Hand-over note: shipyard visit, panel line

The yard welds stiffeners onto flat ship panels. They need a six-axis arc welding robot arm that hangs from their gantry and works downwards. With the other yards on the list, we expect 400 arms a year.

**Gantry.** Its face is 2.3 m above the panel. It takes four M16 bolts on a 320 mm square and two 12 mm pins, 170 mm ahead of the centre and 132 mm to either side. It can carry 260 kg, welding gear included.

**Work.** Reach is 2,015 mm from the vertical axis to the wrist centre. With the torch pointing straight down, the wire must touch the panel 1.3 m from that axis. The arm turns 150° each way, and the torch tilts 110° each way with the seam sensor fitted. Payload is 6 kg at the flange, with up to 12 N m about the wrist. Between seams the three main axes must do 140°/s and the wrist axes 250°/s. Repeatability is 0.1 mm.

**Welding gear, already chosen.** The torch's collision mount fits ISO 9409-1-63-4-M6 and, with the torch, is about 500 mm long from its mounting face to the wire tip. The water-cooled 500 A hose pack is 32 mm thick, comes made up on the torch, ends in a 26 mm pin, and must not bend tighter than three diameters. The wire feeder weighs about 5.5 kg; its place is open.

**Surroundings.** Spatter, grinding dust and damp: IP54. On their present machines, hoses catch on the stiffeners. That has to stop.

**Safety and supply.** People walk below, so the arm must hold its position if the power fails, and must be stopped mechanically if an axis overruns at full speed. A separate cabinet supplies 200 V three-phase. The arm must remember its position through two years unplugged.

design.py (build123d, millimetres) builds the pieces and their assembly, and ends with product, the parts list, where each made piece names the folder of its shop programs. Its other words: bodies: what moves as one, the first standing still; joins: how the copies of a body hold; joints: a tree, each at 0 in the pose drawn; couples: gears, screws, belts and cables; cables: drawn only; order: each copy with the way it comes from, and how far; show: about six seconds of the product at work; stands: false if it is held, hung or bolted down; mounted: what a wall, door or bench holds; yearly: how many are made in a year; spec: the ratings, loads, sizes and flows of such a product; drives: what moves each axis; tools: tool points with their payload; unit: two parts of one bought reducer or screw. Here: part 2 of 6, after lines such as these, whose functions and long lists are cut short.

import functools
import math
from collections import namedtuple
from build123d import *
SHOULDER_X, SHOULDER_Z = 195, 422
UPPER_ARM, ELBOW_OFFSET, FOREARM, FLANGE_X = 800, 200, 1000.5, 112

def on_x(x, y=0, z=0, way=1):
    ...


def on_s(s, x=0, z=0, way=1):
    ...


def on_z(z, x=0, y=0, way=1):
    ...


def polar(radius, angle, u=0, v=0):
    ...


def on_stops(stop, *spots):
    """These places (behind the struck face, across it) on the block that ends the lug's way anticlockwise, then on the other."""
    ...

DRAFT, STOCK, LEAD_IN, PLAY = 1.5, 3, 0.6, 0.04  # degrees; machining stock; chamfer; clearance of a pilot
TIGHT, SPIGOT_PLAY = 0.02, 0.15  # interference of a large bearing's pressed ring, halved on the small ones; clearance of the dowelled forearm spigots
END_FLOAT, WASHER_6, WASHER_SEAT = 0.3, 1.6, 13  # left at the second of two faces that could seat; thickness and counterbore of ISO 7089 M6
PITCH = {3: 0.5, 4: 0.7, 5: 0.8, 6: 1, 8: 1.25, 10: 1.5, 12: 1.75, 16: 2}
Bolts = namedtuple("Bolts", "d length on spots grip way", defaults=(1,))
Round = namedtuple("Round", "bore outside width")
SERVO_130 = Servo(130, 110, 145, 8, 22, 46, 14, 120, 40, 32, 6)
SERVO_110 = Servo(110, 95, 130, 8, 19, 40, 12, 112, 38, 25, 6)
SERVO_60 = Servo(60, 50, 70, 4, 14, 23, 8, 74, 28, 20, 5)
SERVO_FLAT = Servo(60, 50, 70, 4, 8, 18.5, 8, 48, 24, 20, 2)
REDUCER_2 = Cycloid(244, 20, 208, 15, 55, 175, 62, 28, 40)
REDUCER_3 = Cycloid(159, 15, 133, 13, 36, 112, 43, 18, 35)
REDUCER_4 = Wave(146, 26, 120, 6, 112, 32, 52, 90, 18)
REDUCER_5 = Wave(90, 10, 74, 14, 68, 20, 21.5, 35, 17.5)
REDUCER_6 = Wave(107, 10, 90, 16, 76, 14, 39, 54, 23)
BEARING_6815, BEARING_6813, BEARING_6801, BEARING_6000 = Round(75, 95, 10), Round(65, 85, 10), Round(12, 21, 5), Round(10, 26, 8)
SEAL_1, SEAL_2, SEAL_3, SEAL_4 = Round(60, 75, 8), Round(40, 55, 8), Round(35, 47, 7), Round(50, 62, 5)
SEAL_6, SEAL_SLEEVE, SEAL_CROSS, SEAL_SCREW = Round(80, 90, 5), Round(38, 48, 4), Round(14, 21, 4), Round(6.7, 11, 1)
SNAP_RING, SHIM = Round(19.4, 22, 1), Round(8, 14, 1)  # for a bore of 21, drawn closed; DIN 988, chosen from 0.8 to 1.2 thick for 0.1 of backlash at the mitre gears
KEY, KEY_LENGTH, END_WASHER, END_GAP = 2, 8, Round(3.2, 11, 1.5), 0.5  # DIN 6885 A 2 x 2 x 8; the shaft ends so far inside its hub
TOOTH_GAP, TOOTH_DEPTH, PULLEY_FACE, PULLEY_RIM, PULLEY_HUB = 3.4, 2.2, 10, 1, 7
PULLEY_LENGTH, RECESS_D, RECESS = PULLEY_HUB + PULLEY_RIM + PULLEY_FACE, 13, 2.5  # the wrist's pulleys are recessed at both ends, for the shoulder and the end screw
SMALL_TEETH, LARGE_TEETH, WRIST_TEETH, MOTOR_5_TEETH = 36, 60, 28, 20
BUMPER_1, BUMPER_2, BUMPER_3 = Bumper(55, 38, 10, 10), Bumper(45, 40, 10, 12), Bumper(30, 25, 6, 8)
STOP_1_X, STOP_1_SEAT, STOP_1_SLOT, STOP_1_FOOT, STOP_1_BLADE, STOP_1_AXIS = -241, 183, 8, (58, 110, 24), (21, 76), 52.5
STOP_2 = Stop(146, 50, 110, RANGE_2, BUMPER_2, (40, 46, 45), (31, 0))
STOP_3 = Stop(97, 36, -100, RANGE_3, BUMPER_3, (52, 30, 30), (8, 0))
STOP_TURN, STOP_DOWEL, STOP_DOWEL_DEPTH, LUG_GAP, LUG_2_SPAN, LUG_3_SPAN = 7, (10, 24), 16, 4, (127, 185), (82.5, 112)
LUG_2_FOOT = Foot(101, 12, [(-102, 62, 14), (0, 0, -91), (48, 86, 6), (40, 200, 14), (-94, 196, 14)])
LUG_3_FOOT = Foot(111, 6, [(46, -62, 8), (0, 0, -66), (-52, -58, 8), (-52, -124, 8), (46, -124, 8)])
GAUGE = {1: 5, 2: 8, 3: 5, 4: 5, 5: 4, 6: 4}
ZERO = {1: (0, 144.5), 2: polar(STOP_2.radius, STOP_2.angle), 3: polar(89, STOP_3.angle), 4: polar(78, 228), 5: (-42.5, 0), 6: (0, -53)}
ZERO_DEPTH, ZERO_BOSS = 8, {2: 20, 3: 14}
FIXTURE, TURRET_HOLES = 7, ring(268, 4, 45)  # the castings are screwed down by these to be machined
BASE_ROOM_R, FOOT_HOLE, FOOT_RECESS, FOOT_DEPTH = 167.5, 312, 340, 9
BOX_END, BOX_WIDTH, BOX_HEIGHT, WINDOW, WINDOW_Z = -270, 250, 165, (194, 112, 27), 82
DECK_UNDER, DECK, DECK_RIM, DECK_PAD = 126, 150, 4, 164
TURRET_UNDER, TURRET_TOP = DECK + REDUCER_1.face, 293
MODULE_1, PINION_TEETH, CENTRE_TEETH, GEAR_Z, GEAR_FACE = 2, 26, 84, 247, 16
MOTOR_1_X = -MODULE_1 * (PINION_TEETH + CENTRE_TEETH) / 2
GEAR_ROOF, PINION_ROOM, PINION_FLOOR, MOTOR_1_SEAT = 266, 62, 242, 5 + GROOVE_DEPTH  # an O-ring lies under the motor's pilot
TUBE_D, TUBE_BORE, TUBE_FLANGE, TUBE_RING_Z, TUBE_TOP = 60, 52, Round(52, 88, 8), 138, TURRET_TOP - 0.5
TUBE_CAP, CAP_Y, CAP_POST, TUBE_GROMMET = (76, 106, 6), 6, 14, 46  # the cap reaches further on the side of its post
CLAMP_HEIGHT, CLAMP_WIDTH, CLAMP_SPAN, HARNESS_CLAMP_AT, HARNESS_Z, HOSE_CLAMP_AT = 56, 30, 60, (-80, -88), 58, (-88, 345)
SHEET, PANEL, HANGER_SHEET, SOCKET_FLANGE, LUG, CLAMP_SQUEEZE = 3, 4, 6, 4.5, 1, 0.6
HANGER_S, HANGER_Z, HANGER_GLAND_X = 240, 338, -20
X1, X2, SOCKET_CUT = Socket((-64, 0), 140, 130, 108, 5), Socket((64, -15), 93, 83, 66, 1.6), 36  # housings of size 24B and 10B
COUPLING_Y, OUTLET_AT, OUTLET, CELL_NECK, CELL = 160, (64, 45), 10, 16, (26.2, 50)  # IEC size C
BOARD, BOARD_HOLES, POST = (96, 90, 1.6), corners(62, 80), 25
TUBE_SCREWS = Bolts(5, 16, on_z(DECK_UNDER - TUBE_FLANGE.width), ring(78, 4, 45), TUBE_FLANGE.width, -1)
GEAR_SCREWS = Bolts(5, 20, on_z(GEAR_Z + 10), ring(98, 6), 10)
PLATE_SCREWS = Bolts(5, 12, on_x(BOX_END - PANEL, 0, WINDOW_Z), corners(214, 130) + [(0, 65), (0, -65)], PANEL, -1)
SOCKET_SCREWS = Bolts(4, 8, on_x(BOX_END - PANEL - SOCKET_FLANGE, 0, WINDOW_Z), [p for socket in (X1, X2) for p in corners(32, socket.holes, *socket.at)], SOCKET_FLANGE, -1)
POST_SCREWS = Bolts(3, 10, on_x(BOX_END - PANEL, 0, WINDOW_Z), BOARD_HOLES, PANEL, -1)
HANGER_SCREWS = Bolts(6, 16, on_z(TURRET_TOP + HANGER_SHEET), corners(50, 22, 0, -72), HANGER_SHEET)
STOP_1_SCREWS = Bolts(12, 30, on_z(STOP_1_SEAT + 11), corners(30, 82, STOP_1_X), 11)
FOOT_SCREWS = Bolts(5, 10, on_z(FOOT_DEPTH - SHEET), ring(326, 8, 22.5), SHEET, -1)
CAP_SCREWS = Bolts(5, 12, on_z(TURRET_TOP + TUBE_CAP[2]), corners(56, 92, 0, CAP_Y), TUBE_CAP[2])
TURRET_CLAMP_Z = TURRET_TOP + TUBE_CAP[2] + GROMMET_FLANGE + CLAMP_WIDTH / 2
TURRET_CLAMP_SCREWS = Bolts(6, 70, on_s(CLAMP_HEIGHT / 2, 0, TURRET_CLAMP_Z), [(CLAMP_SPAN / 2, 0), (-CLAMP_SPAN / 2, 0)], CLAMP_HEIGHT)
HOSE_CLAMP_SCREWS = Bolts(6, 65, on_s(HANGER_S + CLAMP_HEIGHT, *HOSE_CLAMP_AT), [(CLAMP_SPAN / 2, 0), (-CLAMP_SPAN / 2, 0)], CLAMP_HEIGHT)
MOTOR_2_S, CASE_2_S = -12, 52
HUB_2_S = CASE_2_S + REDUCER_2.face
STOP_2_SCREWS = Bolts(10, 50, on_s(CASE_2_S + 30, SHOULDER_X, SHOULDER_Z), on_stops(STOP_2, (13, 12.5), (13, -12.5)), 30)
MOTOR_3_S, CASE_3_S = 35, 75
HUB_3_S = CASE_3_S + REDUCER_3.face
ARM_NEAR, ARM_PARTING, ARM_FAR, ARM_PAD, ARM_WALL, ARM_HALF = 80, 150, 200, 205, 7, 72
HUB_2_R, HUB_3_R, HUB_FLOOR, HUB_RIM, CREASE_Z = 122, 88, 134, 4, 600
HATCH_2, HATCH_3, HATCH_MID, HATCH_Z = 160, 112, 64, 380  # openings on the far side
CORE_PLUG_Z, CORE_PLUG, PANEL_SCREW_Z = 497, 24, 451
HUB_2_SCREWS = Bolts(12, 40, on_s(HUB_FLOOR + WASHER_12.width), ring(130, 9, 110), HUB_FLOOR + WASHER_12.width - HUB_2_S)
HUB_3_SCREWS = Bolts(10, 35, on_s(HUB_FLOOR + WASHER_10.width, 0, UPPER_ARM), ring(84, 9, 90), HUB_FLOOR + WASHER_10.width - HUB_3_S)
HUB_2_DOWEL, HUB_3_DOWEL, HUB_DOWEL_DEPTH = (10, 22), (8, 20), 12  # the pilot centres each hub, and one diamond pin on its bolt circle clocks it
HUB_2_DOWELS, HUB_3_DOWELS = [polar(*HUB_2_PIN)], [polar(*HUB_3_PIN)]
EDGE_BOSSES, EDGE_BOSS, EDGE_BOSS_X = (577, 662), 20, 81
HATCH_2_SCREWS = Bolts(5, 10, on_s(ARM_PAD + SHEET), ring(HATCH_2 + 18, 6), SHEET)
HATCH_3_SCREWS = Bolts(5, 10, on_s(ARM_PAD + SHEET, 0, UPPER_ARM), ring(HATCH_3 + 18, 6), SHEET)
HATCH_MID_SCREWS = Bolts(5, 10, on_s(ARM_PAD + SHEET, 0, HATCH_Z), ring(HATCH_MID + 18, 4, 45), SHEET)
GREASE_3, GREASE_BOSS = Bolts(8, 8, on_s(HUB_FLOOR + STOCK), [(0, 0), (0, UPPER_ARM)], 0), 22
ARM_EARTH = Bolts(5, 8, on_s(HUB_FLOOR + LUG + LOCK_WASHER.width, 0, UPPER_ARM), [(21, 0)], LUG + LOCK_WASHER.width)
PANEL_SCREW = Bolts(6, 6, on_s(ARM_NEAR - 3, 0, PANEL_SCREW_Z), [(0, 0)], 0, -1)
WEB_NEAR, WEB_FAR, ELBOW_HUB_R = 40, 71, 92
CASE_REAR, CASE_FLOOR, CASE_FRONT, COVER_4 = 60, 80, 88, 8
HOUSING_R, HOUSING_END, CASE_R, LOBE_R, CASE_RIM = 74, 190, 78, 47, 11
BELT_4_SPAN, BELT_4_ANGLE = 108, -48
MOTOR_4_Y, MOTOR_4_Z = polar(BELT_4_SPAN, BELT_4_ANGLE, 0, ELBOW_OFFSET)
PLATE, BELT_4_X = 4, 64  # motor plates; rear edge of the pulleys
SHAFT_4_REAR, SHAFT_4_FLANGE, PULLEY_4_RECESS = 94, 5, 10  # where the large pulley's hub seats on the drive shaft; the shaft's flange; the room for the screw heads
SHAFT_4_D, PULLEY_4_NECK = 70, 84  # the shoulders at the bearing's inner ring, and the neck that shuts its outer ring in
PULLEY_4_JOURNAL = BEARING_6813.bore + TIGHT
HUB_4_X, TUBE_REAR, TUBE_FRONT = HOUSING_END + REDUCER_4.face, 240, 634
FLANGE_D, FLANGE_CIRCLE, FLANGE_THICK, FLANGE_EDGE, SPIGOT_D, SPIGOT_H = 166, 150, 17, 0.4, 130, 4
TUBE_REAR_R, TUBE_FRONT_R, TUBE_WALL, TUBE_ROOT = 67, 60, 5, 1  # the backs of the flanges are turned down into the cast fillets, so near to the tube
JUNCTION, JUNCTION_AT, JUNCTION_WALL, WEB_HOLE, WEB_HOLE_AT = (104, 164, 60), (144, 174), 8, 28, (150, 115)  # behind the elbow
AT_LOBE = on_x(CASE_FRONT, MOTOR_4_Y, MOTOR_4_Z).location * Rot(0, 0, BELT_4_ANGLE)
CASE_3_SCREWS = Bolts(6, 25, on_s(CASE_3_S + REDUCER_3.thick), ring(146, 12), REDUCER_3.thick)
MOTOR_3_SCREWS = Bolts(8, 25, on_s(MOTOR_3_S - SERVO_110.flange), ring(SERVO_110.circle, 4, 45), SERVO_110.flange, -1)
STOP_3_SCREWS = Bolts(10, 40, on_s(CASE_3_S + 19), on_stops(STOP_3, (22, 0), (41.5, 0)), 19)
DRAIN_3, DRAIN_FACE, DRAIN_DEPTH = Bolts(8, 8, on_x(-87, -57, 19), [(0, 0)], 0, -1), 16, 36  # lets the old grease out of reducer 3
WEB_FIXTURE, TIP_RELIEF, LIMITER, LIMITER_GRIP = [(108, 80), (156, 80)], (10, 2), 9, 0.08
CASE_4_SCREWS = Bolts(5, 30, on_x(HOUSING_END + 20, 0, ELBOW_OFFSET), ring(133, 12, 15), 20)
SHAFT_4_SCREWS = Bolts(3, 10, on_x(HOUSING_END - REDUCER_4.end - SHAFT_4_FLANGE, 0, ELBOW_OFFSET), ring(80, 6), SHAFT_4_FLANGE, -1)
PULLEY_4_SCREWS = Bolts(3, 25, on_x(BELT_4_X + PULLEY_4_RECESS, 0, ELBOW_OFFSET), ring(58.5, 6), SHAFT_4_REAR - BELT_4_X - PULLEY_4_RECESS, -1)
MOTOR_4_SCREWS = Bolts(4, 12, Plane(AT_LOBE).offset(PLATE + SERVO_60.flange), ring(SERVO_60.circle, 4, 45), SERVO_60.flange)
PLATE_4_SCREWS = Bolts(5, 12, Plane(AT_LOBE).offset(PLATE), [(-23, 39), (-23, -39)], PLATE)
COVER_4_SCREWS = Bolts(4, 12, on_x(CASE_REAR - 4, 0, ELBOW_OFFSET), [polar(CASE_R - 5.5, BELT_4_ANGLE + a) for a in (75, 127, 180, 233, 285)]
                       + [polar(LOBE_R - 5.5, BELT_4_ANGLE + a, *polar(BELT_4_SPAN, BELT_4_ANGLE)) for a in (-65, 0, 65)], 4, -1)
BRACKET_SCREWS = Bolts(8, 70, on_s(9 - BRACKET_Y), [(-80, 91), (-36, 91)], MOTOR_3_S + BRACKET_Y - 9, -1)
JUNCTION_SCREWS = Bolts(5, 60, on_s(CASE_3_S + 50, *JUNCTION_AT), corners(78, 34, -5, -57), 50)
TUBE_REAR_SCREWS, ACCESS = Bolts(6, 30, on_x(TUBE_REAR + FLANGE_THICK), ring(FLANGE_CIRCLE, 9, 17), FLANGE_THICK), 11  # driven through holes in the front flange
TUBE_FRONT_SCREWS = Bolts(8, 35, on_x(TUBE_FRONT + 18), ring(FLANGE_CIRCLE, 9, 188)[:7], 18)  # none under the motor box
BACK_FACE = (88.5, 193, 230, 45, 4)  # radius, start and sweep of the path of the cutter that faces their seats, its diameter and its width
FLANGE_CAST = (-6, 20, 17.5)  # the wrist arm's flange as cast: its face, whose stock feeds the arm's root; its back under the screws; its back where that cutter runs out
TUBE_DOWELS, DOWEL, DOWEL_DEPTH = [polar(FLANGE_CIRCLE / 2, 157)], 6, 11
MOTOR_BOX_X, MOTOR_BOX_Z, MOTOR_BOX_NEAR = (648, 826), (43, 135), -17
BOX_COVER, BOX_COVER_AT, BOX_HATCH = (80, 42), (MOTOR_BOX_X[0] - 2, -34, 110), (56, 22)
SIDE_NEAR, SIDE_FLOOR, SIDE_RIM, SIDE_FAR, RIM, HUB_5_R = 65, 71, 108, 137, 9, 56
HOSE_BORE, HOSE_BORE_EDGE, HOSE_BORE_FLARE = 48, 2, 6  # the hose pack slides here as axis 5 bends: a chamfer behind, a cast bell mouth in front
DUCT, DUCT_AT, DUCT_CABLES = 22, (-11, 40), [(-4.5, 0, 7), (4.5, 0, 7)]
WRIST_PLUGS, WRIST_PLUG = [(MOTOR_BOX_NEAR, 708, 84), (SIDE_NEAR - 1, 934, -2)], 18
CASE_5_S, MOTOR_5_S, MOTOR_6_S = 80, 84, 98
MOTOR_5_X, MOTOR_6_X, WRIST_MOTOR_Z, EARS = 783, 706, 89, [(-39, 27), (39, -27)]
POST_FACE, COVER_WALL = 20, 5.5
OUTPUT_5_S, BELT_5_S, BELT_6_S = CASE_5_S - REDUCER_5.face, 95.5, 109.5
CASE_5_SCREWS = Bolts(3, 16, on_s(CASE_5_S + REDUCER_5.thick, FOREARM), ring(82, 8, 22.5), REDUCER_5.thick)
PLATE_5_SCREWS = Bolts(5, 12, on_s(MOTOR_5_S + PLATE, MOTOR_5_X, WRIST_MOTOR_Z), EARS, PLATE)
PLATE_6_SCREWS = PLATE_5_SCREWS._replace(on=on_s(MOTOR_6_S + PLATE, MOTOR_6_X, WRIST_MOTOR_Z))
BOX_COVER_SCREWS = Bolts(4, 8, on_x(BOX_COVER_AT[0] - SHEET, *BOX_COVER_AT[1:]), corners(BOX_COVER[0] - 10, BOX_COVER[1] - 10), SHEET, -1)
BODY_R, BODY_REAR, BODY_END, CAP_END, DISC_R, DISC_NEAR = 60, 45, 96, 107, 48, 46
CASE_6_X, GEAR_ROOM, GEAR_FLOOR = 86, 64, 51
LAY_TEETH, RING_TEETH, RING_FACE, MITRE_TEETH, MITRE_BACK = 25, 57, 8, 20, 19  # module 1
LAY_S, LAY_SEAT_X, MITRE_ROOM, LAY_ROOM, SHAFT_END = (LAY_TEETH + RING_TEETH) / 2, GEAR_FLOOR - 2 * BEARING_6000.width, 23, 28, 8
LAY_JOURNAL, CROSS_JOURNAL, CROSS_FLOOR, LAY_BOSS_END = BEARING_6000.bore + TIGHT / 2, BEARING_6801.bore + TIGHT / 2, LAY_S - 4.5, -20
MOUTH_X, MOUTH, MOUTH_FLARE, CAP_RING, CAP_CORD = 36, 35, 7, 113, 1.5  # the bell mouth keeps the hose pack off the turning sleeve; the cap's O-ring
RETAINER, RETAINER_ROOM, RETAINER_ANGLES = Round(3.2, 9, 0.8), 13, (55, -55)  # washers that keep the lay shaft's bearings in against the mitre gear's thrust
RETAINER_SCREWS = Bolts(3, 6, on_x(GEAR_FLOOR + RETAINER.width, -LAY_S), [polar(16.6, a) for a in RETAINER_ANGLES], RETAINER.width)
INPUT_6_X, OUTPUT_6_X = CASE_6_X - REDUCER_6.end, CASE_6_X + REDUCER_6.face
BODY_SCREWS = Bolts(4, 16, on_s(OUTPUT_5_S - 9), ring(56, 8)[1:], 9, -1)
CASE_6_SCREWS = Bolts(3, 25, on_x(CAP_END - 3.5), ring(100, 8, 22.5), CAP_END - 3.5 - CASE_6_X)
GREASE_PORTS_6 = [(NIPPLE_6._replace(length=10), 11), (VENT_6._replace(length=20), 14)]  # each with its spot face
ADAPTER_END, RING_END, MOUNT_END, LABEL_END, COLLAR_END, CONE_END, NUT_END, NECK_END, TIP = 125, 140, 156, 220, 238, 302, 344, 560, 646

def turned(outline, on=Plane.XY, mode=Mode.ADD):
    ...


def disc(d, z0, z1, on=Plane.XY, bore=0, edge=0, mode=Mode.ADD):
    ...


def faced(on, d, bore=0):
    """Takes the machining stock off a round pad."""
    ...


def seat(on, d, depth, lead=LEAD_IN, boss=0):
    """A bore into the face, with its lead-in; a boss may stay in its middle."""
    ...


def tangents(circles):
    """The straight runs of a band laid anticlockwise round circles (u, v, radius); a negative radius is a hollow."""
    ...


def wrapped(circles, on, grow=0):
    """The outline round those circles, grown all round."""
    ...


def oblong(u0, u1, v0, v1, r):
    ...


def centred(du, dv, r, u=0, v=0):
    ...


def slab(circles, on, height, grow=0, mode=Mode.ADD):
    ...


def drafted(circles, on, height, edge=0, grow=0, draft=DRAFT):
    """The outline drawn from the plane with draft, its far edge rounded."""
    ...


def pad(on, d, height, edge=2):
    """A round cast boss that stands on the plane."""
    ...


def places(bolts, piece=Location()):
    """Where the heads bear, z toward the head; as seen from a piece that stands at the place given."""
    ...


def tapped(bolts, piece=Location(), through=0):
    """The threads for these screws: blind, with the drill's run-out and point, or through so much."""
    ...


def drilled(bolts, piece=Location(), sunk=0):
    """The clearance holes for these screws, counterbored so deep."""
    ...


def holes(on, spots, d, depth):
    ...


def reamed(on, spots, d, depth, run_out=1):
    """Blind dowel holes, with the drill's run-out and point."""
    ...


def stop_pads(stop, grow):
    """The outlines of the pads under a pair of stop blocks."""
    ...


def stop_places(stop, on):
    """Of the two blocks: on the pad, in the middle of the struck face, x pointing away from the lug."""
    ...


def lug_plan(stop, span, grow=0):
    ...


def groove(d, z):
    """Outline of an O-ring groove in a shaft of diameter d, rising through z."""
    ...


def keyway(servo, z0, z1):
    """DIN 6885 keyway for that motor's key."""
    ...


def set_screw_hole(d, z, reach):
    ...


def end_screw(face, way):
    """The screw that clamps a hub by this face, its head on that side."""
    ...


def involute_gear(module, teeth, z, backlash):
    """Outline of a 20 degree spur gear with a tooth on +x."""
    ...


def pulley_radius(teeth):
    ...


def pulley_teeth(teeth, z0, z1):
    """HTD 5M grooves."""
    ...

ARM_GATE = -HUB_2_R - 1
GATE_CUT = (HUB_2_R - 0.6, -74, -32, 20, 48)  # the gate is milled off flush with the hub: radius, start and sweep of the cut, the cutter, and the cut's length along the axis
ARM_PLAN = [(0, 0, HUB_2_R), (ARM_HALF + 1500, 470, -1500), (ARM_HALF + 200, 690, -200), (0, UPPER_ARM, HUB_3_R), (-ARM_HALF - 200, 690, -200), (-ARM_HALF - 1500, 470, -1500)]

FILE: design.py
def arm_body(wall):
    """The upper arm, so far under its surface: the plan drawn both ways from the parting, ramped down to the hubs."""
    near, floor = ARM_NEAR + wall, HUB_FLOOR + STOCK if wall else HUB_3_S + 2
    with BuildPart() as inner:
        add(drafted(ARM_PLAN, on_s(ARM_PARTING), near - 10 - ARM_PARTING, grow=-wall))
        with BuildSketch(Plane.YZ) as side:
            Polygon((0, -200), (-floor, -200), (-floor, 140 + 2 * wall), (-near, 250 + wall), (-near, CREASE_Z - wall / 2), (-floor, 712), (-floor, 1000), (0, 1000), align=None)
            fillet([v for v in side.vertices() if 0 < v.Y < UPPER_ARM], 40)
        extrude(amount=200, both=True, mode=Mode.SUBTRACT)
        fillet([e for e in inner.edges() if e.bounding_box().min.Y > 1 - ARM_PARTING and e.bounding_box().size.Z > 0.1], 14 - wall)
        add(drafted(ARM_PLAN, on_s(ARM_PARTING), ARM_FAR - wall - ARM_PARTING, 14 - wall, -wall))
    return inner.part


LUGS = [(STOP_2, LUG_2_SPAN, CASE_2_S + LUG_GAP, 0), (STOP_3, LUG_3_SPAN, CASE_3_S + LUG_GAP, UPPER_ARM)]


def stop_lug(stop, span, end, z, foot):
    root = on_s(foot.face, 0, z)
    with BuildPart() as lug:
        add(drafted(foot.plan, on_s(ARM_PARTING, 0, z), foot.face - ARM_PARTING, 3))
        add(drafted(lug_plan(stop, span, 0.4), root, end - STOCK - foot.face, draft=1.1))
        fillet(lug.faces().filter_by(Axis.Y).sort_by(Axis.Y)[1].inner_wires()[0].edges(), foot.fillet)
    return lug.part


@functools.cache
def upper_arm_skin():
    with BuildPart() as skin:
        add(arm_body(0))
        pad(on_s(HUB_FLOOR), REDUCER_2.output + 24, HUB_2_S - HUB_RIM - STOCK - HUB_FLOOR)
        pad(on_s(HUB_FLOOR, 0, UPPER_ARM), REDUCER_3.output + 22, HUB_3_S - HUB_RIM - STOCK - HUB_FLOOR)
        for z, hatch in ((0, HATCH_2), (HATCH_Z, HATCH_MID), (UPPER_ARM, HATCH_3)):
            pad(on_s(ARM_FAR - 5, 0, z), hatch + 34, ARM_PAD + STOCK - ARM_FAR + 5)
        add(drafted([(0, 300, 40), (0, CORE_PLUG_Z + 6, 36)], on_s(ARM_NEAR + 2), -3.5, 1, draft=10))
        pad(on_s(ARM_NEAR + 2, 0, CORE_PLUG_Z), 44, -7, 1)
        pad(on_s(ARM_NEAR + 2, 0, PANEL_SCREW_Z), 16, -7, 1)
        for lug, foot in zip(LUGS, (LUG_2_FOOT, LUG_3_FOOT)):
            add(stop_lug(*lug, foot))
        for z in EDGE_BOSSES:
            turned([(0, ARM_HALF - 5), (EDGE_BOSS / 2, ARM_HALF - 5), (EDGE_BOSS / 2, EDGE_BOSS_X - 0.5, -3), (0, EDGE_BOSS_X)], on_x(0, -ARM_PARTING, z))
        for way in (1, -1):  # where the gate is cut off
            add(drafted(oblong(-26, 26, ARM_GATE - 2, 6 - HUB_2_R, 1), on_s(ARM_PARTING), 20 * way))
    return skin.part


@functools.cache
def upper_arm_room():
    with BuildPart() as room:
        add(arm_body(ARM_WALL))
        for z, hatch in ((0, HATCH_2), (HATCH_Z, HATCH_MID), (UPPER_ARM, HATCH_3)):
            disc(hatch + 38, -3, 10, on_s(ARM_FAR - ARM_WALL, 0, z), edge=-2, mode=Mode.SUBTRACT)
            disc(hatch, -10, 20, on_s(ARM_FAR - ARM_WALL, 0, z))
    return room.part


@functools.cache
def make_upper_arm():
    with BuildPart() as arm:
        add(upper_arm_skin())
        add(upper_arm_room(), mode=Mode.SUBTRACT)
        for z, face, reducer, hatch in ((0, HUB_2_S, REDUCER_2, HATCH_2), (UPPER_ARM, HUB_3_S, REDUCER_3, HATCH_3)):
            faced(on_s(face - HUB_RIM, 0, z, -1), reducer.output + 30, GREASE_BOSS)
            seat(on_s(face - HUB_RIM, 0, z, -1), reducer.output, HUB_RIM, boss=GREASE_BOSS)
            faced(on_s(HUB_FLOOR, 0, z), hatch - 4, GREASE_BOSS)
        for z, hatch in ((0, HATCH_2), (HATCH_Z, HATCH_MID), (UPPER_ARM, HATCH_3)):
            faced(on_s(ARM_PAD, 0, z), hatch + 40)
        radius, start, sweep, cutter, length = GATE_CUT
        with BuildSketch(on_s(ARM_PARTING)):
            with BuildLine():
                path = CenterArc((0, 0), radius + cutter / 2, start, sweep)
            SlotArc(path, cutter)
        extrude(amount=length / 2, both=True, mode=Mode.SUBTRACT)
        faced(on_s(ARM_NEAR - 3, 0, CORE_PLUG_Z, -1), 48)
        faced(on_s(ARM_NEAR - 3, 0, PANEL_SCREW_Z, -1), 22)
        holes(on_s(ARM_NEAR - 3, 0, CORE_PLUG_Z, -1), [(0, 0)], CORE_PLUG, 14)
        for bolts, dowels, (d, _) in ((HUB_2_SCREWS, HUB_2_DOWELS, HUB_2_DOWEL), (HUB_3_SCREWS, HUB_3_DOWELS, HUB_3_DOWEL)):
            drilled(bolts)
            seat(Plane(bolts.on.location * Pos(*dowels[0], -bolts.grip) * Rot(180, 0, 0)), d, bolts.grip)
        for axis, (stop, span, end, z) in zip((2, 3), LUGS):
            slab(lug_plan(stop, span, 1), on_s(end, 0, z), -STOCK - 1, mode=Mode.SUBTRACT)
            reamed(on_s(end, ZERO[axis][0], ZERO[axis][1] + z, -1), [(0, 0)], GAUGE[axis], ZERO_DEPTH)
        for bolts in (HATCH_2_SCREWS, HATCH_3_SCREWS, HATCH_MID_SCREWS, ARM_EARTH):
            tapped(bolts)
        tapped(PANEL_SCREW, through=14)
        tapped(GREASE_3, through=32)
    return arm.part


ELBOW_WEB = [(0, 0, ELBOW_HUB_R), (170, 96, 18), (176, 186, 12), (76, 186, 12), (54, 114, -10), (-80, 92, 12), (-150, 52, -62)]
BRACKET_PAD, MOTOR_4_PAD, JUNCTION_PAD, BLEND = oblong(-96, -10, 70, 108, 10), oblong(-31, 52, -56, 56, 11), oblong(92, 184, 92, 176, 8), 14
BELT_CASE = [(0, ELBOW_OFFSET, CASE_R), (MOTOR_4_Y, MOTOR_4_Z, LOBE_R)]


@functools.cache
def elbow_skin():
    with BuildPart() as skin:
        middle = (WEB_NEAR + WEB_FAR) / 2
        add(drafted(ELBOW_WEB, on_s(middle), WEB_NEAR - middle, 5))
        add(drafted(ELBOW_WEB, on_s(middle), WEB_FAR - middle, 5))
        pad(on_s(middle), 166, MOTOR_3_S - STOCK - middle)
        pad(on_s(middle), 166, CASE_3_S + STOCK - middle)
        for plan in (*stop_pads(STOP_3, 2), centred(ZERO_BOSS[3] + 2, ZERO_BOSS[3] + 14, ZERO_BOSS[3] / 2, ZERO[3][0], ZERO[3][1] + 6)):
            for s in (CASE_3_S + STOCK, WEB_NEAR - 1):
                add(drafted(plan, on_s(middle), s - middle, draft=1.2))
        add(drafted(oblong(-88, -20, 78, 101, 8), on_s(middle), MOTOR_3_S - STOCK - middle, 2))
        add(drafted(JUNCTION_PAD, on_s(middle), CASE_3_S + STOCK - middle, 2, 1))
        turned([(0, CASE_FLOOR), (HOUSING_R + 1, CASE_FLOOR), (HOUSING_R - 1, HOUSING_END - 14), (HOUSING_R, HOUSING_END - 12), (HOUSING_R, HOUSING_END + STOCK), (0, HOUSING_END + STOCK)], on_x(0, 0, ELBOW_OFFSET))
        add(drafted(BELT_CASE, on_x(CASE_REAR - STOCK), CASE_FRONT - CASE_REAR + STOCK + 2, 5, 0.1))
        with BuildPart(mode=Mode.PRIVATE) as blend:
            turned([(0, -4), (HOUSING_R + BLEND + 2, -4), (HOUSING_R + BLEND + 2, 1), (HOUSING_R + 1, 3, -BLEND), (HOUSING_R - 1, BLEND + 6), (0, BLEND + 6)], on_x(CASE_FRONT, 0, ELBOW_OFFSET))
            slab(BELT_CASE, on_x(CASE_FLOOR), 40, -5, Mode.INTERSECT)
        add(blend.part)
    return skin.part


@functools.cache
def elbow_room():
    with BuildPart() as room:
        turned([(0, CASE_REAR - 6), (37, CASE_REAR - 6), (37, 97, -2), (66, 97, -8), (66, 156, -8), (56, 168, -8), (56, HOUSING_END + 10), (0, HOUSING_END + 10)], on_x(0, 0, ELBOW_OFFSET))
        add(drafted(BELT_CASE, on_x(CASE_REAR - 6), CASE_FLOOR - CASE_REAR + 6, 3, -CASE_RIM))
    return room.part


@functools.cache
def make_elbow_housing():
    motor, case = on_s(MOTOR_3_S, way=-1), on_s(CASE_3_S)
    rear, front = on_x(CASE_FLOOR, 0, ELBOW_OFFSET, -1), on_x(HOUSING_END, 0, ELBOW_OFFSET)
    with BuildPart() as elbow:
        add(elbow_skin())
        add(elbow_room(), mode=Mode.SUBTRACT)
        faced(motor, 169)
        slab(BRACKET_PAD, on_s(MOTOR_3_S), -6, mode=Mode.SUBTRACT)
        seat(motor, SERVO_110.pilot, 6)
        seat(motor.offset(-6), SEAL_3.outside, SEAL_3.width)
        seat(motor, SEAL_3.bore + 6, 30, 0)
        faced(case, 220)
        for plan in (centred(*JUNCTION[:2], 8, *JUNCTION_AT), *stop_pads(STOP_3, 1)):
            slab(plan, case, 6, 2, Mode.SUBTRACT)
        seat(case, REDUCER_3.pilot, REDUCER_3.rear + 1)
        seat(case, REDUCER_3.output + 6, REDUCER_3.back + 4, 0)
        holes(case, [WEB_HOLE_AT], WEB_HOLE, 40)
        holes(case, WEB_FIXTURE, FIXTURE, 40)
        slab(BELT_CASE, on_x(CASE_REAR), -6, 2, Mode.SUBTRACT)
        seat(rear, BEARING_6813.outside, BEARING_6813.width + END_FLOAT, 1)  # H7: the outer ring slides in with the large pulley
        disc(160, 0, 10, front, mode=Mode.SUBTRACT)
        seat(front, REDUCER_4.pilot, REDUCER_4.rear + 1)
        slab(MOTOR_4_PAD, Plane(AT_LOBE), BLEND + 6, mode=Mode.SUBTRACT)
        seat(Plane(AT_LOBE), 36, 12, 0)
        holes(Plane(AT_LOBE), MOTOR_4_SCREWS.spots, *TIP_RELIEF)
        for bolts in (CASE_3_SCREWS, MOTOR_3_SCREWS, BRACKET_SCREWS, JUNCTION_SCREWS, STOP_3_SCREWS, CASE_4_SCREWS, COVER_4_SCREWS, DRAIN_3):
            tapped(bolts)
        reamed(case, on_stops(STOP_3, STOP_3.dowel), STOP_DOWEL[0], STOP_DOWEL_DEPTH)
        holes(case, [ZERO[3]], GAUGE[3], CASE_3_S - WEB_NEAR + 2)
        reamed(front, [ZERO[4]], GAUGE[4], ZERO_DEPTH + 2)
        faced(Plane(places(DRAIN_3)[0]), DRAIN_FACE)
        holes(Plane(places(DRAIN_3)[0]), [(0, 0)], DRAIN_3.d - PITCH[DRAIN_3.d], DRAIN_DEPTH)
        tapped(PLATE_4_SCREWS, through=12)
    return elbow.part


@functools.cache
def forearm_tube_skin():
    rear, front, r = TUBE_REAR + FLANGE_THICK, TUBE_FRONT - FLANGE_THICK, FLANGE_D / 2 + 2
    with BuildPart() as skin:
        turned([(0, TUBE_REAR - 6), (r, TUBE_REAR - 6), (r, rear + 1.5), (TUBE_REAR_R, rear + 3, -3), (TUBE_REAR_R - 0.5, rear + 60, -300), (TUBE_FRONT_R, front - 3, -3),
                (r, front - 1.5), (r, TUBE_FRONT + 6), (0, TUBE_FRONT + 6)], on_x(0))
    return skin.part


@functools.cache
def forearm_tube_room():
    with BuildPart() as room:
        turned([(0, TUBE_REAR - 12), (TUBE_REAR_R - TUBE_WALL - 1, TUBE_REAR - 12), (TUBE_REAR_R - TUBE_WALL - 1, TUBE_REAR + 90), (TUBE_FRONT_R - TUBE_WALL, TUBE_FRONT - 30),
                (TUBE_FRONT_R - TUBE_WALL, TUBE_FRONT + 12), (0, TUBE_FRONT + 12)], on_x(0))
    return room.part


@functools.cache
def make_forearm_tube():
    with BuildPart() as tube:
        add(forearm_tube_skin())
        add(forearm_tube_room(), mode=Mode.SUBTRACT)
        for end, root in ((on_x(TUBE_REAR, way=-1), TUBE_REAR_R + TUBE_ROOT), (on_x(TUBE_FRONT), TUBE_FRONT_R + TUBE_ROOT)):
            r, spigot = FLANGE_D / 2, (SPIGOT_D - SPIGOT_PLAY) / 2
            turned([(0, SPIGOT_H - 1), (spigot, SPIGOT_H - 1, LEAD_IN), (spigot, 0), (r, 0, LEAD_IN), (r, -FLANGE_THICK, FLANGE_EDGE), (root, -FLANGE_THICK), (root, -FLANGE_THICK - 8),
                    (r + 9, -FLANGE_THICK - 8), (r + 9, 14), (0, 14)], end, Mode.SUBTRACT)
        drilled(TUBE_REAR_SCREWS)
        tapped(TUBE_FRONT_SCREWS, through=FLANGE_THICK)
        holes(on_x(TUBE_FRONT), TUBE_REAR_SCREWS.spots, ACCESS, FLANGE_THICK)
        holes(on_x(TUBE_REAR + FLANGE_THICK), [ZERO[4]], GAUGE[4], FLANGE_THICK)
        reamed(on_x(TUBE_REAR, way=-1), [(y, -z) for y, z in TUBE_DOWELS], DOWEL, DOWEL_DEPTH + 1, 0)
        reamed(on_x(TUBE_FRONT), TUBE_DOWELS, DOWEL, DOWEL_DEPTH + 1, 0)
    return tube.part


SIDE_ARM = [(MOTOR_BOX_X[0] + 16, MOTOR_BOX_Z[1] - 16, 16), (MOTOR_BOX_X[0] + 16, 24, 16), (790, -152, -160), (FOREARM, 0, HUB_5_R), (MOTOR_BOX_X[1] - 16, MOTOR_BOX_Z[1] - 50, 50)]
BOX_REAR = [SIDE_ARM[0], (MOTOR_BOX_X[0] + 16, MOTOR_BOX_Z[0] + 16, 16)]
BOX_ROOT = BOX_REAR + [(MOTOR_BOX_X[1] + 36, MOTOR_BOX_Z[0] + 16, 16), (MOTOR_BOX_X[1] + 32, 97, 18), SIDE_ARM[-1]]
BOX_NOSE = BOX_REAR + [(MOTOR_BOX_X[1] - 10, MOTOR_BOX_Z[0] + 16, 16), (MOTOR_BOX_X[1] - 13, 111, 18), (MOTOR_BOX_X[1] - 32, MOTOR_BOX_Z[1] - 50, 50)]
RIM_RUNS = tangents([(u, v, r - RIM / 2) for u, v, r in SIDE_ARM])
COVER_5_SCREWS = Bolts(4, 12, on_s(SIDE_RIM + 5), [tuple(p + (q - p) * t for p, q in zip(*RIM_RUNS[k][:2])) for k, t in (
    (0, 0.05), (0, 0.95), (1, 0.6), (2, 0.15), (2, 0.9), (3, 0), (3, 0.5), (3, 1), (4, 0.45))] + [polar(HUB_5_R - RIM / 2, a, FOREARM) for a in (-55, 5)], 5)


def wrist_arm_body(rim, wall):
    """The side arm with the motor box on it: its sides so far in by rim, its floors by wall."""
    top = SIDE_RIM + STOCK + bool(wall)
    with BuildPart() as body:
        loft([wrapped(BOX_ROOT, on_s(SIDE_NEAR + 14), -rim - 1.4), wrapped(BOX_NOSE, on_s(MOTOR_BOX_NEAR + wall), -rim - 3.2)], ruled=True)
        fillet(body.faces().sort_by(Axis.Y)[-1].edges(), 9 - wall)
        add(drafted(SIDE_ARM, on_s(top), SIDE_NEAR + wall - top, 6 - wall / 2, -rim, 1.1))
    return body.part


@functools.cache
def wrist_arm_skin():
    with BuildPart() as skin:
        add(wrist_arm_body(0, 0))
        r, (face, ring_top, web), run_out = FLANGE_D / 2, FLANGE_CAST, BACK_FACE[0] - BACK_FACE[3] / 2
        turned([(0, face), (r, face, -2.5), (r, ring_top, -2.5), (run_out + 4, ring_top), (run_out, web), (0, web)], on_x(TUBE_FRONT))
        throat, lip = HOSE_BORE / 2 - 0.5, HOSE_BORE / 2 + HOSE_BORE_FLARE
        turned([(0, -8), (throat, -8), (throat, 0, -HOSE_BORE_FLARE), (lip, 0), (lip, 1), (0, 1)], on_x(TUBE_FRONT + web), Mode.SUBTRACT)
        add(drafted([(TUBE_FRONT + 12, 52, 5), (TUBE_FRONT + 12, 29, 5), (672, 37, 12), (702, 54, 5)], on_s(SIDE_NEAR + 4), MOTOR_BOX_NEAR + 5 - SIDE_NEAR - 4, 3, draft=1))
        slab(centred(*BOX_COVER, 5), on_x(*BOX_COVER_AT).offset(-2), 13)
        pad(on_s(SIDE_NEAR + 3, *WRIST_PLUGS[1][1:]), 26, -4, 0.5)
    return skin.part


@functools.cache
def wrist_arm_room():
    with BuildPart() as room:
        add(wrist_arm_body(RIM, SIDE_FLOOR - SIDE_NEAR))
        add(drafted([(659, 38, 5), (672, 38, 6), (697, 58, 5), (664, 62, 8)], on_s(28), -28, 3))
        disc(140, 0, CASE_5_S + 2, on_s(0, FOREARM + 22), mode=Mode.SUBTRACT)
        for x, s in ((MOTOR_5_X, MOTOR_5_S), (MOTOR_6_X, MOTOR_6_S)):
            for u, v in EARS:
                add(drafted([(x + u, WRIST_MOTOR_Z + v, 6), (x + u, WRIST_MOTOR_Z + v * (1.6 if v > 0 else 1.3), 6)], on_s(MOTOR_BOX_NEAR), s + 2 - MOTOR_BOX_NEAR, grow=0.6, draft=0.3), mode=Mode.SUBTRACT)
    return room.part

@functools.cache
def make_wrist_arm():
    rear, case = on_x(TUBE_FRONT, way=-1), on_s(CASE_5_S, FOREARM)
    with BuildPart() as arm:
        add(wrist_arm_skin())
        add(wrist_arm_room(), mode=Mode.SUBTRACT)
        slab(SIDE_ARM, on_s(SIDE_RIM), 8, 3, Mode.SUBTRACT)
        faced(case, REDUCER_5.flange + 2)
        seat(case, REDUCER_5.pilot, 20)
        for bolts in (PLATE_5_SCREWS, PLATE_6_SCREWS):
            for spot in places(bolts):
                disc(POST_FACE, -PLATE, 30, Plane(spot), mode=Mode.SUBTRACT)
        faced(rear, FLANGE_D + 10)
        seat(rear, SPIGOT_D, SPIGOT_H)
        seat(rear.offset(-SPIGOT_H), HOSE_BORE, 22 - SPIGOT_H, HOSE_BORE_EDGE)
        holes(on_x(TUBE_FRONT + 32), [DUCT_AT], DUCT, 32)
        reamed(rear, [(y, -z) for y, z in TUBE_DOWELS], DOWEL, DOWEL_DEPTH)
        for s, x, z in WRIST_PLUGS:
            holes(on_s(s + 10, x, z), [(0, 0)], WRIST_PLUG, 14)
        slab(centred(*BOX_COVER, 5), on_x(*BOX_COVER_AT), -STOCK, 1, Mode.SUBTRACT)
        slab(centred(*BOX_HATCH, 7), on_x(*BOX_COVER_AT), 18, mode=Mode.SUBTRACT)
        drilled(TUBE_FRONT_SCREWS)
        radius, start, sweep, cutter, width = BACK_FACE
        with BuildSketch(TUBE_FRONT_SCREWS.on):
            with BuildLine():
                path = CenterArc((0, 0), radius, start, sweep)
            SlotArc(path, cutter)
        extrude(amount=width, mode=Mode.SUBTRACT)
        holes(case, [ZERO[5]], GAUGE[5], CASE_5_S - SIDE_NEAR + 1)
        for bolts in (CASE_5_SCREWS, PLATE_5_SCREWS, PLATE_6_SCREWS, COVER_5_SCREWS, BOX_COVER_SCREWS):
            tapped(bolts)
    return arm.part


@functools.cache
def wrist_cover_skin():
    with BuildPart() as skin:
        add(drafted(SIDE_ARM, on_s(SIDE_RIM - 2), 7, 1))
        add(drafted(SIDE_ARM, on_s(SIDE_RIM), SIDE_FAR - SIDE_RIM, 5, -RIM))
    return skin.part


@functools.cache
def wrist_cover_room():
    return drafted(SIDE_ARM, on_s(SIDE_RIM - 3), SIDE_FAR - SIDE_RIM + 3 - COVER_WALL, 1, -RIM - COVER_WALL)


@functools.cache
def make_wrist_cover():
    with BuildPart() as cover:
        add(wrist_cover_skin())
        add(wrist_cover_room(), mode=Mode.SUBTRACT)
        slab(SIDE_ARM, on_s(SIDE_RIM), -5, 3, Mode.SUBTRACT)
        drilled(COVER_5_SCREWS)
    return cover.part


@functools.cache
def wrist_body_skin():
    with BuildPart() as skin:
        turned([(0, MOUTH_X - 1), (25, MOUTH_X - 1), (27, BODY_REAR - 3.5), (BODY_R, BODY_REAR, -4), (BODY_R, BODY_END + STOCK), (0, BODY_END + STOCK)], on_x(0))
        turned([(0, DISC_NEAR - 3), (37, DISC_NEAR, -2), (38, DISC_NEAR + 5, -1.5), (DISC_R, DISC_NEAR + 6, -2), (DISC_R, OUTPUT_5_S + 4), (0, OUTPUT_5_S + 8)], on_s(0))
        turned([(0, LAY_BOSS_END - 2), (18.5, LAY_BOSS_END - 1, -10), (19.5, BODY_END + STOCK), (0, BODY_END + STOCK)], on_x(0, -LAY_S))
        for way in (1, -1):
            add(drafted(oblong(20, 62, 1 - OUTPUT_5_S - 2, 1 - DISC_NEAR + 8, 5), on_z(0), 34 * way, 4))
    return skin.part


@functools.cache
def wrist_body_room():
    throat = (MOUTH - 1.5) / 2
    with BuildPart() as room:
        turned([(0, MOUTH_X - 4), (26, MOUTH_X - 4), (26, MOUTH_X), (throat, MOUTH_X, -MOUTH_FLARE), (throat, GEAR_FLOOR + 2), (GEAR_ROOM / 2 - 2, GEAR_FLOOR + 2), (GEAR_ROOM / 2 - 2, 72), (42, 72), (42, BODY_END + 9), (0, BODY_END + 9)], on_x(0))
    return room.part


@functools.cache
def make_wrist_body():
    front, side, lay = on_x(BODY_END), on_s(OUTPUT_5_S + 2), on_x(BODY_END, -LAY_S)
    with BuildPart() as body:
        add(wrist_body_skin())
        add(wrist_body_room(), mode=Mode.SUBTRACT)
        faced(front, 130)
        seat(front, REDUCER_6.flange + 0.5, REDUCER_6.thick, 0)
        seat(on_x(CASE_6_X), REDUCER_6.pilot, REDUCER_6.rear + 1)
        seat(front, GEAR_ROOM, BODY_END - GEAR_FLOOR, 0)
        seat(lay, LAY_ROOM, BODY_END - GEAR_FLOOR, 0)
        holes(lay, RETAINER_SCREWS.spots, RETAINER_ROOM, BODY_END - GEAR_FLOOR)
        tapped(RETAINER_SCREWS)
        seat(on_x(GEAR_FLOOR, -LAY_S), BEARING_6000.outside, GEAR_FLOOR - LAY_SEAT_X)  # H7: the outer rings slide in, and the retainer washers hold them
        seat(lay, MITRE_ROOM, BODY_END - 4, 0)
        faced(side, 104)
        seat(side, REDUCER_5.output, 2)
        seat(side, MITRE_ROOM + 2, OUTPUT_5_S + 2 - CROSS_FLOOR, 0)
        seat(on_x(GEAR_FLOOR), SEAL_SLEEVE.outside, SEAL_SLEEVE.width)
        seat(on_x(GEAR_FLOOR), SEAL_SLEEVE.bore + 3, GEAR_FLOOR - BODY_REAR + 1, 0)
        seat(on_x(GEAR_FLOOR), MOUTH, GEAR_FLOOR - MOUTH_X, 0)
        for port, d in GREASE_PORTS_6:
            faced(Plane(places(port)[0]), d)
            tapped(port)
        holes(side, [ZERO[5]], GAUGE[5], 14)
        drilled(BODY_SCREWS, sunk=30)
        tapped(CASE_6_SCREWS)
    return body.part


# ================================================================ turned, milled and cut pieces, each with its place on its link
AT_CABLE_TUBE = on_z(DECK_UNDER).location
AT_CENTRE_GEAR = on_z(GEAR_Z).location
AT_PINION = on_z(GEAR_Z - 2, MOTOR_1_X).location * Rot(0, 0, 180 / PINION_TEETH)
AT_CONNECTOR_PLATE = on_x(BOX_END - PANEL, 0, WINDOW_Z).location
AT_BOARD = on_x(BOX_END + POST, 0, WINDOW_Z).location
AT_HATCH_2, AT_HATCH_MID, AT_HATCH_3 = (on_s(ARM_PAD, 0, z).location for z in (0, HATCH_Z, UPPER_ARM))
AT_DRIVE_SHAFT = on_x(SHAFT_4_REAR, 0, ELBOW_OFFSET).location
AT_LARGE_PULLEY = on_x(BELT_4_X, 0, ELBOW_OFFSET).location
AT_SMALL_PULLEY = AT_LOBE * Pos(0, 0, 0.5) * Rot(180, 0, 0)
AT_BELT_COVER = on_x(CASE_REAR - COVER_4, 0, ELBOW_OFFSET).location * Rot(0, 0, BELT_4_ANGLE)
AT_JUNCTION = on_s(CASE_3_S, *JUNCTION_AT).location
AT_LID, AT_BOX_COVER = AT_JUNCTION * Pos(0, 0, JUNCTION[2]), on_x(*BOX_COVER_AT).location * Pos(0, 0, -SHEET)
AT_STOP_1, AT_FOOT_COVER, AT_TUBE_CAP = on_z(STOP_1_SEAT, STOP_1_X).location, on_z(FOOT_DEPTH - SHEET).location, on_z(TURRET_TOP).location
AT_STOPS_2, AT_STOPS_3 = stop_places(STOP_2, on_s(CASE_2_S, SHOULDER_X, SHOULDER_Z)), stop_places(STOP_3, on_s(CASE_3_S))
AT_FOREARM_HUB, AT_GUIDE = on_x(HUB_4_X).location, on_x(CASE_REAR - COVER_4, 0, ELBOW_OFFSET).location
AT_PLATE_5, AT_PLATE_6 = on_s(MOTOR_5_S, MOTOR_5_X, WRIST_MOTOR_Z).location, on_s(MOTOR_6_S, MOTOR_6_X, WRIST_MOTOR_Z).location
AT_PULLEY_5, AT_PULLEY_6 = (on_s(s - PULLEY_HUB - PULLEY_RIM, x, WRIST_MOTOR_Z).location for s, x in ((BELT_5_S, MOTOR_5_X), (BELT_6_S, MOTOR_6_X)))
AT_HOLLOW_PULLEY = on_s(BELT_5_S, FOREARM).location
AT_CROSS_SHAFT = on_s(LAY_S).location * Rot(0, 0, 180 / MITRE_TEETH)
CROSS_END = BELT_6_S + PULLEY_LENGTH - LAY_S
AT_CROSS_PULLEY = AT_CROSS_SHAFT * Pos(0, 0, CROSS_END) * Rot(180, 0, 0)
AT_LAY_SHAFT = on_x(0, -LAY_S).location
AT_RING_GEAR = on_x(INPUT_6_X - RING_FACE).location
AT_TOOL_FLANGE, AT_CAP = on_x(OUTPUT_6_X).location, on_x(BODY_END).location
AT_ADAPTER, AT_SENSOR_RING = on_x(FLANGE_X).location, on_x(ADAPTER_END).location
BACKLASH, MITRE_FRONT, PINION_SCREW_Z = 0.06, 8, 31
SMALL_HUB, SMALL_HUB_D, WASHER_RECESS, WRIST_HUB_D = 14.5, 25, (20, 5), 18  # hubs of the small pulleys; diameter and depth of the recess for motor 4's end washer
MITRE_BORE_Z, MITRE_SEAT = MITRE_FRONT + END_GAP, MITRE_BACK + SHIM.width
# A keyed shaft end: the middle of its key, and its end screw
MITRE_END, PULLEY_END = ((MITRE_FRONT + MITRE_SEAT) / 2, end_screw(MITRE_FRONT, -1)), (CROSS_END - PULLEY_LENGTH / 2, end_screw(CROSS_END - RECESS, 1))
MOTOR_END_SCREW = end_screw(SERVO_FLAT.stub + END_GAP, 1)
CROSS_SHOULDER, SEAL_LAND, SEAL_RAMP, CROSS_PULLEY_SEAT = MITRE_SEAT + BEARING_6801.width, 10, 4, BELT_6_S + RECESS - LAY_S
LAY_PINION_Z = (INPUT_6_X - RING_FACE - 1, INPUT_6_X + 1)
HARNESS_GLAND, HOSE_COUPLING, USER_GLAND, WRIST_SOCKET = 32, 40, 16, 16
SWIVEL, SWIVEL_RACE, SWIVEL_FLOOR, SWIVEL_NOSE = Round(35, 52, 40), Round(35, 47, 14), 10, 80  # the conduit's swivel on axis 3


def make_cable_tube():
    r, top = (TUBE_D - PLAY) / 2, TUBE_TOP - DECK_UNDER
    with BuildPart() as tube:
        turned([(TUBE_BORE / 2, -TUBE_FLANGE.width, 1), (TUBE_FLANGE.outside / 2, -TUBE_FLANGE.width, LEAD_IN), (TUBE_FLANGE.outside / 2, 0), (r, 0),
                *groove(2 * r, TUBE_RING_Z - DECK_UNDER), (r, top, 1), (TUBE_BORE / 2, top, 1)])
        drilled(TUBE_SCREWS, AT_CABLE_TUBE)
    return tube.part


CAP_PLAN, CAP_POST_PLAN = centred(*TUBE_CAP[:2], 8, 0, CAP_Y), centred(TUBE_CAP[0], CAP_POST, 2, 0, (CLAMP_HEIGHT + CAP_POST) / 2)
CAP_HEIGHT = TURRET_CLAMP_Z + 10 - TURRET_TOP


def make_tube_cap():
    """Turns with the turret. Its grommet shuts the cable tube; the clamp on its post takes the harness's twist and weight, and holds the grommet down."""
    with BuildPart() as cap:
        slab(CAP_PLAN, Plane.XY, TUBE_CAP[2])
        slab(CAP_POST_PLAN, Plane.XY, CAP_HEIGHT)
        seat(on_z(TUBE_CAP[2]), TUBE_GROMMET, TUBE_CAP[2])
        drilled(CAP_SCREWS, AT_TUBE_CAP)
        tapped(TURRET_CLAMP_SCREWS, AT_TUBE_CAP, CAP_POST)
    return cap.part


def make_foot_cover():
    with BuildPart() as cover:
        disc(FOOT_RECESS - 1, 0, SHEET)
        drilled(FOOT_SCREWS, AT_FOOT_COVER)
    return cover.part


def bumper_stud(bumper, on):
    return Bolts(bumper.thread, bumper.stud, on, [(0, 0)], 0)


STOP_1_STUDS = [bumper_stud(BUMPER_1, on_s(way * STOP_1_BLADE[0] / 2, 0, STOP_1_AXIS, way)) for way in (1, -1)]
STOP_2_STUD, STOP_3_STUD = (bumper_stud(stop.bumper, on_x(0, 0, stop.block[2] - stop.bumper.d / 2, -1)) for stop in (STOP_2, STOP_3))


def make_base_stop():
    """Its foot is keyed in the base's slot; the blade has a bumper on each side."""
    with BuildPart() as stop:
        slab(centred(*STOP_1_FOOT[:2], 2), Plane.XY, STOP_1_FOOT[2])
        slab(centred(STOP_1_FOOT[0], STOP_1_BLADE[0], 2), Plane.XY, STOP_1_BLADE[1])
        drilled(STOP_1_SCREWS, AT_STOP_1, STOP_1_FOOT[2])
        tapped(STOP_1_STUDS[0], through=STOP_1_BLADE[0])
    return stop.part


def first_block(bolts):
    return bolts._replace(spots=bolts.spots[:2])


def stop_block(stop, bolts, at, stud):
    length, width, height = stop.block
    with BuildPart() as block:
        slab(centred(length, width, 3, length / 2), Plane.XY, height)
        drilled(first_block(bolts), at, height)
        tapped(stud)
        reamed(on_z(0, way=-1), [stop.dowel], STOP_DOWEL[0], STOP_DOWEL[1] - STOP_DOWEL_DEPTH + 1, 0)
    return block.part


def make_shoulder_stop():
    return stop_block(STOP_2, STOP_2_SCREWS, AT_STOPS_2[0], STOP_2_STUD)


def make_elbow_stop():
    return stop_block(STOP_3, STOP_3_SCREWS, AT_STOPS_3[0], STOP_3_STUD)


def centre_gear_blank():
    bore, tip = BEARING_6815.bore / 2 + PLAY / 2, MODULE_1 * (CENTRE_TEETH + 2) / 2
    with BuildPart() as blank:
        turned([(bore, 0, LEAD_IN), (tip, 0), (tip, GEAR_FACE), (bore + 3, GEAR_FACE), (bore + 3, GEAR_ROOF - GEAR_Z), (bore, GEAR_ROOF - GEAR_Z)])
    return blank.part


def make_centre_gear():
    with BuildPart() as gear:
        add(centre_gear_blank())
        extrude(involute_gear(MODULE_1, CENTRE_TEETH, -1, BACKLASH), GEAR_FACE + 6, (0, 0, 1), mode=Mode.INTERSECT)
        drilled(GEAR_SCREWS, AT_CENTRE_GEAR, 7)
    return gear.part


def pinion_blank():
    bore, tip, face = SERVO_130.shaft / 2, MODULE_1 * (PINION_TEETH + 2) / 2, GEAR_FACE + 4
    with BuildPart() as blank:
        turned([(bore, 0), (tip, 0), (tip, face), (20, face), (20, 2 * face, LEAD_IN), (bore, 2 * face, LEAD_IN)])
    return blank.part


def make_pinion():
    with BuildPart() as pinion:
        add(pinion_blank())
        extrude(involute_gear(MODULE_1, PINION_TEETH, -1, BACKLASH), 50, (0, 0, 1), mode=Mode.INTERSECT)
        keyway(SERVO_130, -1, 50)
        set_screw_hole(5, PINION_SCREW_Z, 21)
    return pinion.part


def make_connector_plate():
    """Carries the sockets, the cell and the grease outlet, and on a short ear the fixed end of the welding supply."""
    with BuildPart() as plate:
        slab([*centred(232, 148, 8), (COUPLING_Y, 0, 38)], Plane.XY, PANEL)
        for socket in (X1, X2):
            slab(centred(SOCKET_CUT, socket.cut, 2, *socket.at), Plane.XY, PANEL, mode=Mode.SUBTRACT)
        for spot, thread_d in (((COUPLING_Y, 0), HOSE_COUPLING), ((0, 0), CELL_NECK), (OUTLET_AT, OUTLET)):
            holes(on_z(PANEL), [spot], thread_d + 0.5, PANEL)
        drilled(PLATE_SCREWS, AT_CONNECTOR_PLATE)
        drilled(POST_SCREWS, AT_CONNECTOR_PLATE)
        tapped(SOCKET_SCREWS, AT_CONNECTOR_PLATE, PANEL)
    return plate.part


def make_backup_board():
    with BuildPart() as board:
        slab(centred(*BOARD[:2], 3), Plane.XY, BOARD[2])
        holes(on_z(BOARD[2]), BOARD_HOLES, 3.2, BOARD[2])
    return board.part


HANGER_FOOT, HANGER_LEFT, HANGER_RIGHT, HANGER_TOP, HANGER_BEND = 50, -130, 38, HANGER_Z + 34, HANGER_SHEET
HANGER_PLAN = [(HANGER_RIGHT, -HANGER_FOOT), (-HANGER_RIGHT, -HANGER_FOOT), (-HANGER_RIGHT, -HANGER_FOOT - 50), (HANGER_LEFT, 40 - HANGER_S)]


def make_hose_hanger():
    """A foot on the turret and an upright that carries the harness gland and the clamp of the welding supply hose."""
    t, outer = HANGER_SHEET, HANGER_BEND + HANGER_SHEET
    with BuildPart() as hanger:
        with BuildSketch(on_x(HANGER_LEFT)):
            Polygon((-HANGER_FOOT, TURRET_TOP), (-HANGER_FOOT, TURRET_TOP + t), (t - HANGER_S, TURRET_TOP + t), (t - HANGER_S, HANGER_TOP), (-HANGER_S, HANGER_TOP), (-HANGER_S, TURRET_TOP), align=None)
            fillet([v for v in vertices() if abs(v.X + HANGER_S) < 0.1 and abs(v.Y - TURRET_TOP) < 0.1], outer)
            fillet([v for v in vertices() if abs(v.X + HANGER_S - t) < 0.1 and abs(v.Y - TURRET_TOP - t) < 0.1], HANGER_BEND)
        extrude(amount=HANGER_RIGHT - HANGER_LEFT, dir=(1, 0, 0))
        with BuildSketch(on_z(TURRET_TOP - 1)):
            Polygon(*HANGER_PLAN[1:], (HANGER_LEFT, -HANGER_FOOT), align=None)
        extrude(amount=t + 2, dir=(0, 0, 1), mode=Mode.SUBTRACT)
        holes(on_s(HANGER_S), [(HANGER_GLAND_X, HANGER_Z)], HARNESS_GLAND + 0.5, t)
        tapped(HOSE_CLAMP_SCREWS, through=t)
        drilled(HANGER_SCREWS)
    return hanger.part


def hatch_cover(opening, bolts, at, gland):
    with BuildPart() as cover:
        disc(opening + 32, 0, SHEET, bore=gland and gland + 0.5)
        drilled(bolts, at)
    return cover.part


def make_shoulder_cover():
    return hatch_cover(HATCH_2, HATCH_2_SCREWS, AT_HATCH_2, 0)


def make_harness_cover():
    return hatch_cover(HATCH_MID, HATCH_MID_SCREWS, AT_HATCH_MID, HARNESS_GLAND)


def make_elbow_cover():
    return hatch_cover(HATCH_3, HATCH_3_SCREWS, AT_HATCH_3, HARNESS_GLAND)


def make_drive_shaft():
    pilot, bore, end = (PULLEY_4_JOURNAL + PLAY) / 2, REDUCER_4.bore / 2, HOUSING_END - REDUCER_4.end - SHAFT_4_REAR
    lip, flange = CASE_FLOOR + BEARING_6813.width + END_FLOAT - SHAFT_4_REAR, REDUCER_4.hub / 2
    with BuildPart() as shaft:
        turned([(bore, 0), (pilot, 0), (pilot, lip, 0.4), (SHAFT_4_D / 2, lip), (SHAFT_4_D / 2, end - SHAFT_4_FLANGE), (flange, end - SHAFT_4_FLANGE), (flange, end),
                (bore + 3 - PLAY / 2, end), (bore + 3 - PLAY / 2, end + 3, LEAD_IN), (bore, end + 3)])
        tapped(PULLEY_4_SCREWS, AT_DRIVE_SHAFT)
        drilled(SHAFT_4_SCREWS, AT_DRIVE_SHAFT)
    return shaft.part


def large_pulley_blank():
    """The 6813 bearing is pressed on its hub, whose end pilots in the drive shaft."""
    r, rim, journal, bore = pulley_radius(LARGE_TEETH), PULLEY_FACE + PULLEY_RIM, PULLEY_4_JOURNAL / 2, REDUCER_4.bore / 2
    recess, shoulder, end = BEARING_6813.bore / 2 + 1, CASE_FLOOR - BELT_4_X, SHAFT_4_REAR - BELT_4_X
    with BuildPart() as blank:
        turned([(bore, PULLEY_4_RECESS), (recess, PULLEY_4_RECESS), (recess, 0), (r, 0), (r, PULLEY_FACE), (r + 2.5, PULLEY_FACE), (r + 2.5, rim), (PULLEY_4_NECK / 2, rim),
                (PULLEY_4_NECK / 2, shoulder - END_FLOAT), (SHAFT_4_D / 2 + END_FLOAT, shoulder - END_FLOAT), (SHAFT_4_D / 2, shoulder), (journal, shoulder), (journal, end, LEAD_IN), (bore, end)])
    return blank.part


def make_large_pulley():
    with BuildPart() as pulley:
        add(large_pulley_blank())
        pulley_teeth(LARGE_TEETH, 0, PULLEY_FACE)
        drilled(PULLEY_4_SCREWS, AT_LARGE_PULLEY)
    return pulley.part


def small_pulley_blank():
    """Its rim lies behind the belt and the large pulley's in front of it."""
    r, rim, top = pulley_radius(SMALL_TEETH), SMALL_HUB + PULLEY_FACE, SMALL_HUB + PULLEY_FACE + PULLEY_RIM
    bore, hub, recess, floor = SERVO_60.shaft / 2, SMALL_HUB_D / 2, WASHER_RECESS[0] / 2, top - WASHER_RECESS[1]
    with BuildPart() as blank:
        turned([(bore, 0, 0.4), (hub, 0, 0.4), (hub, SMALL_HUB), (r, SMALL_HUB), (r, rim), (r + 2.5, rim), (r + 2.5, top), (recess, top), (recess, floor), (bore, floor)])
    return blank.part
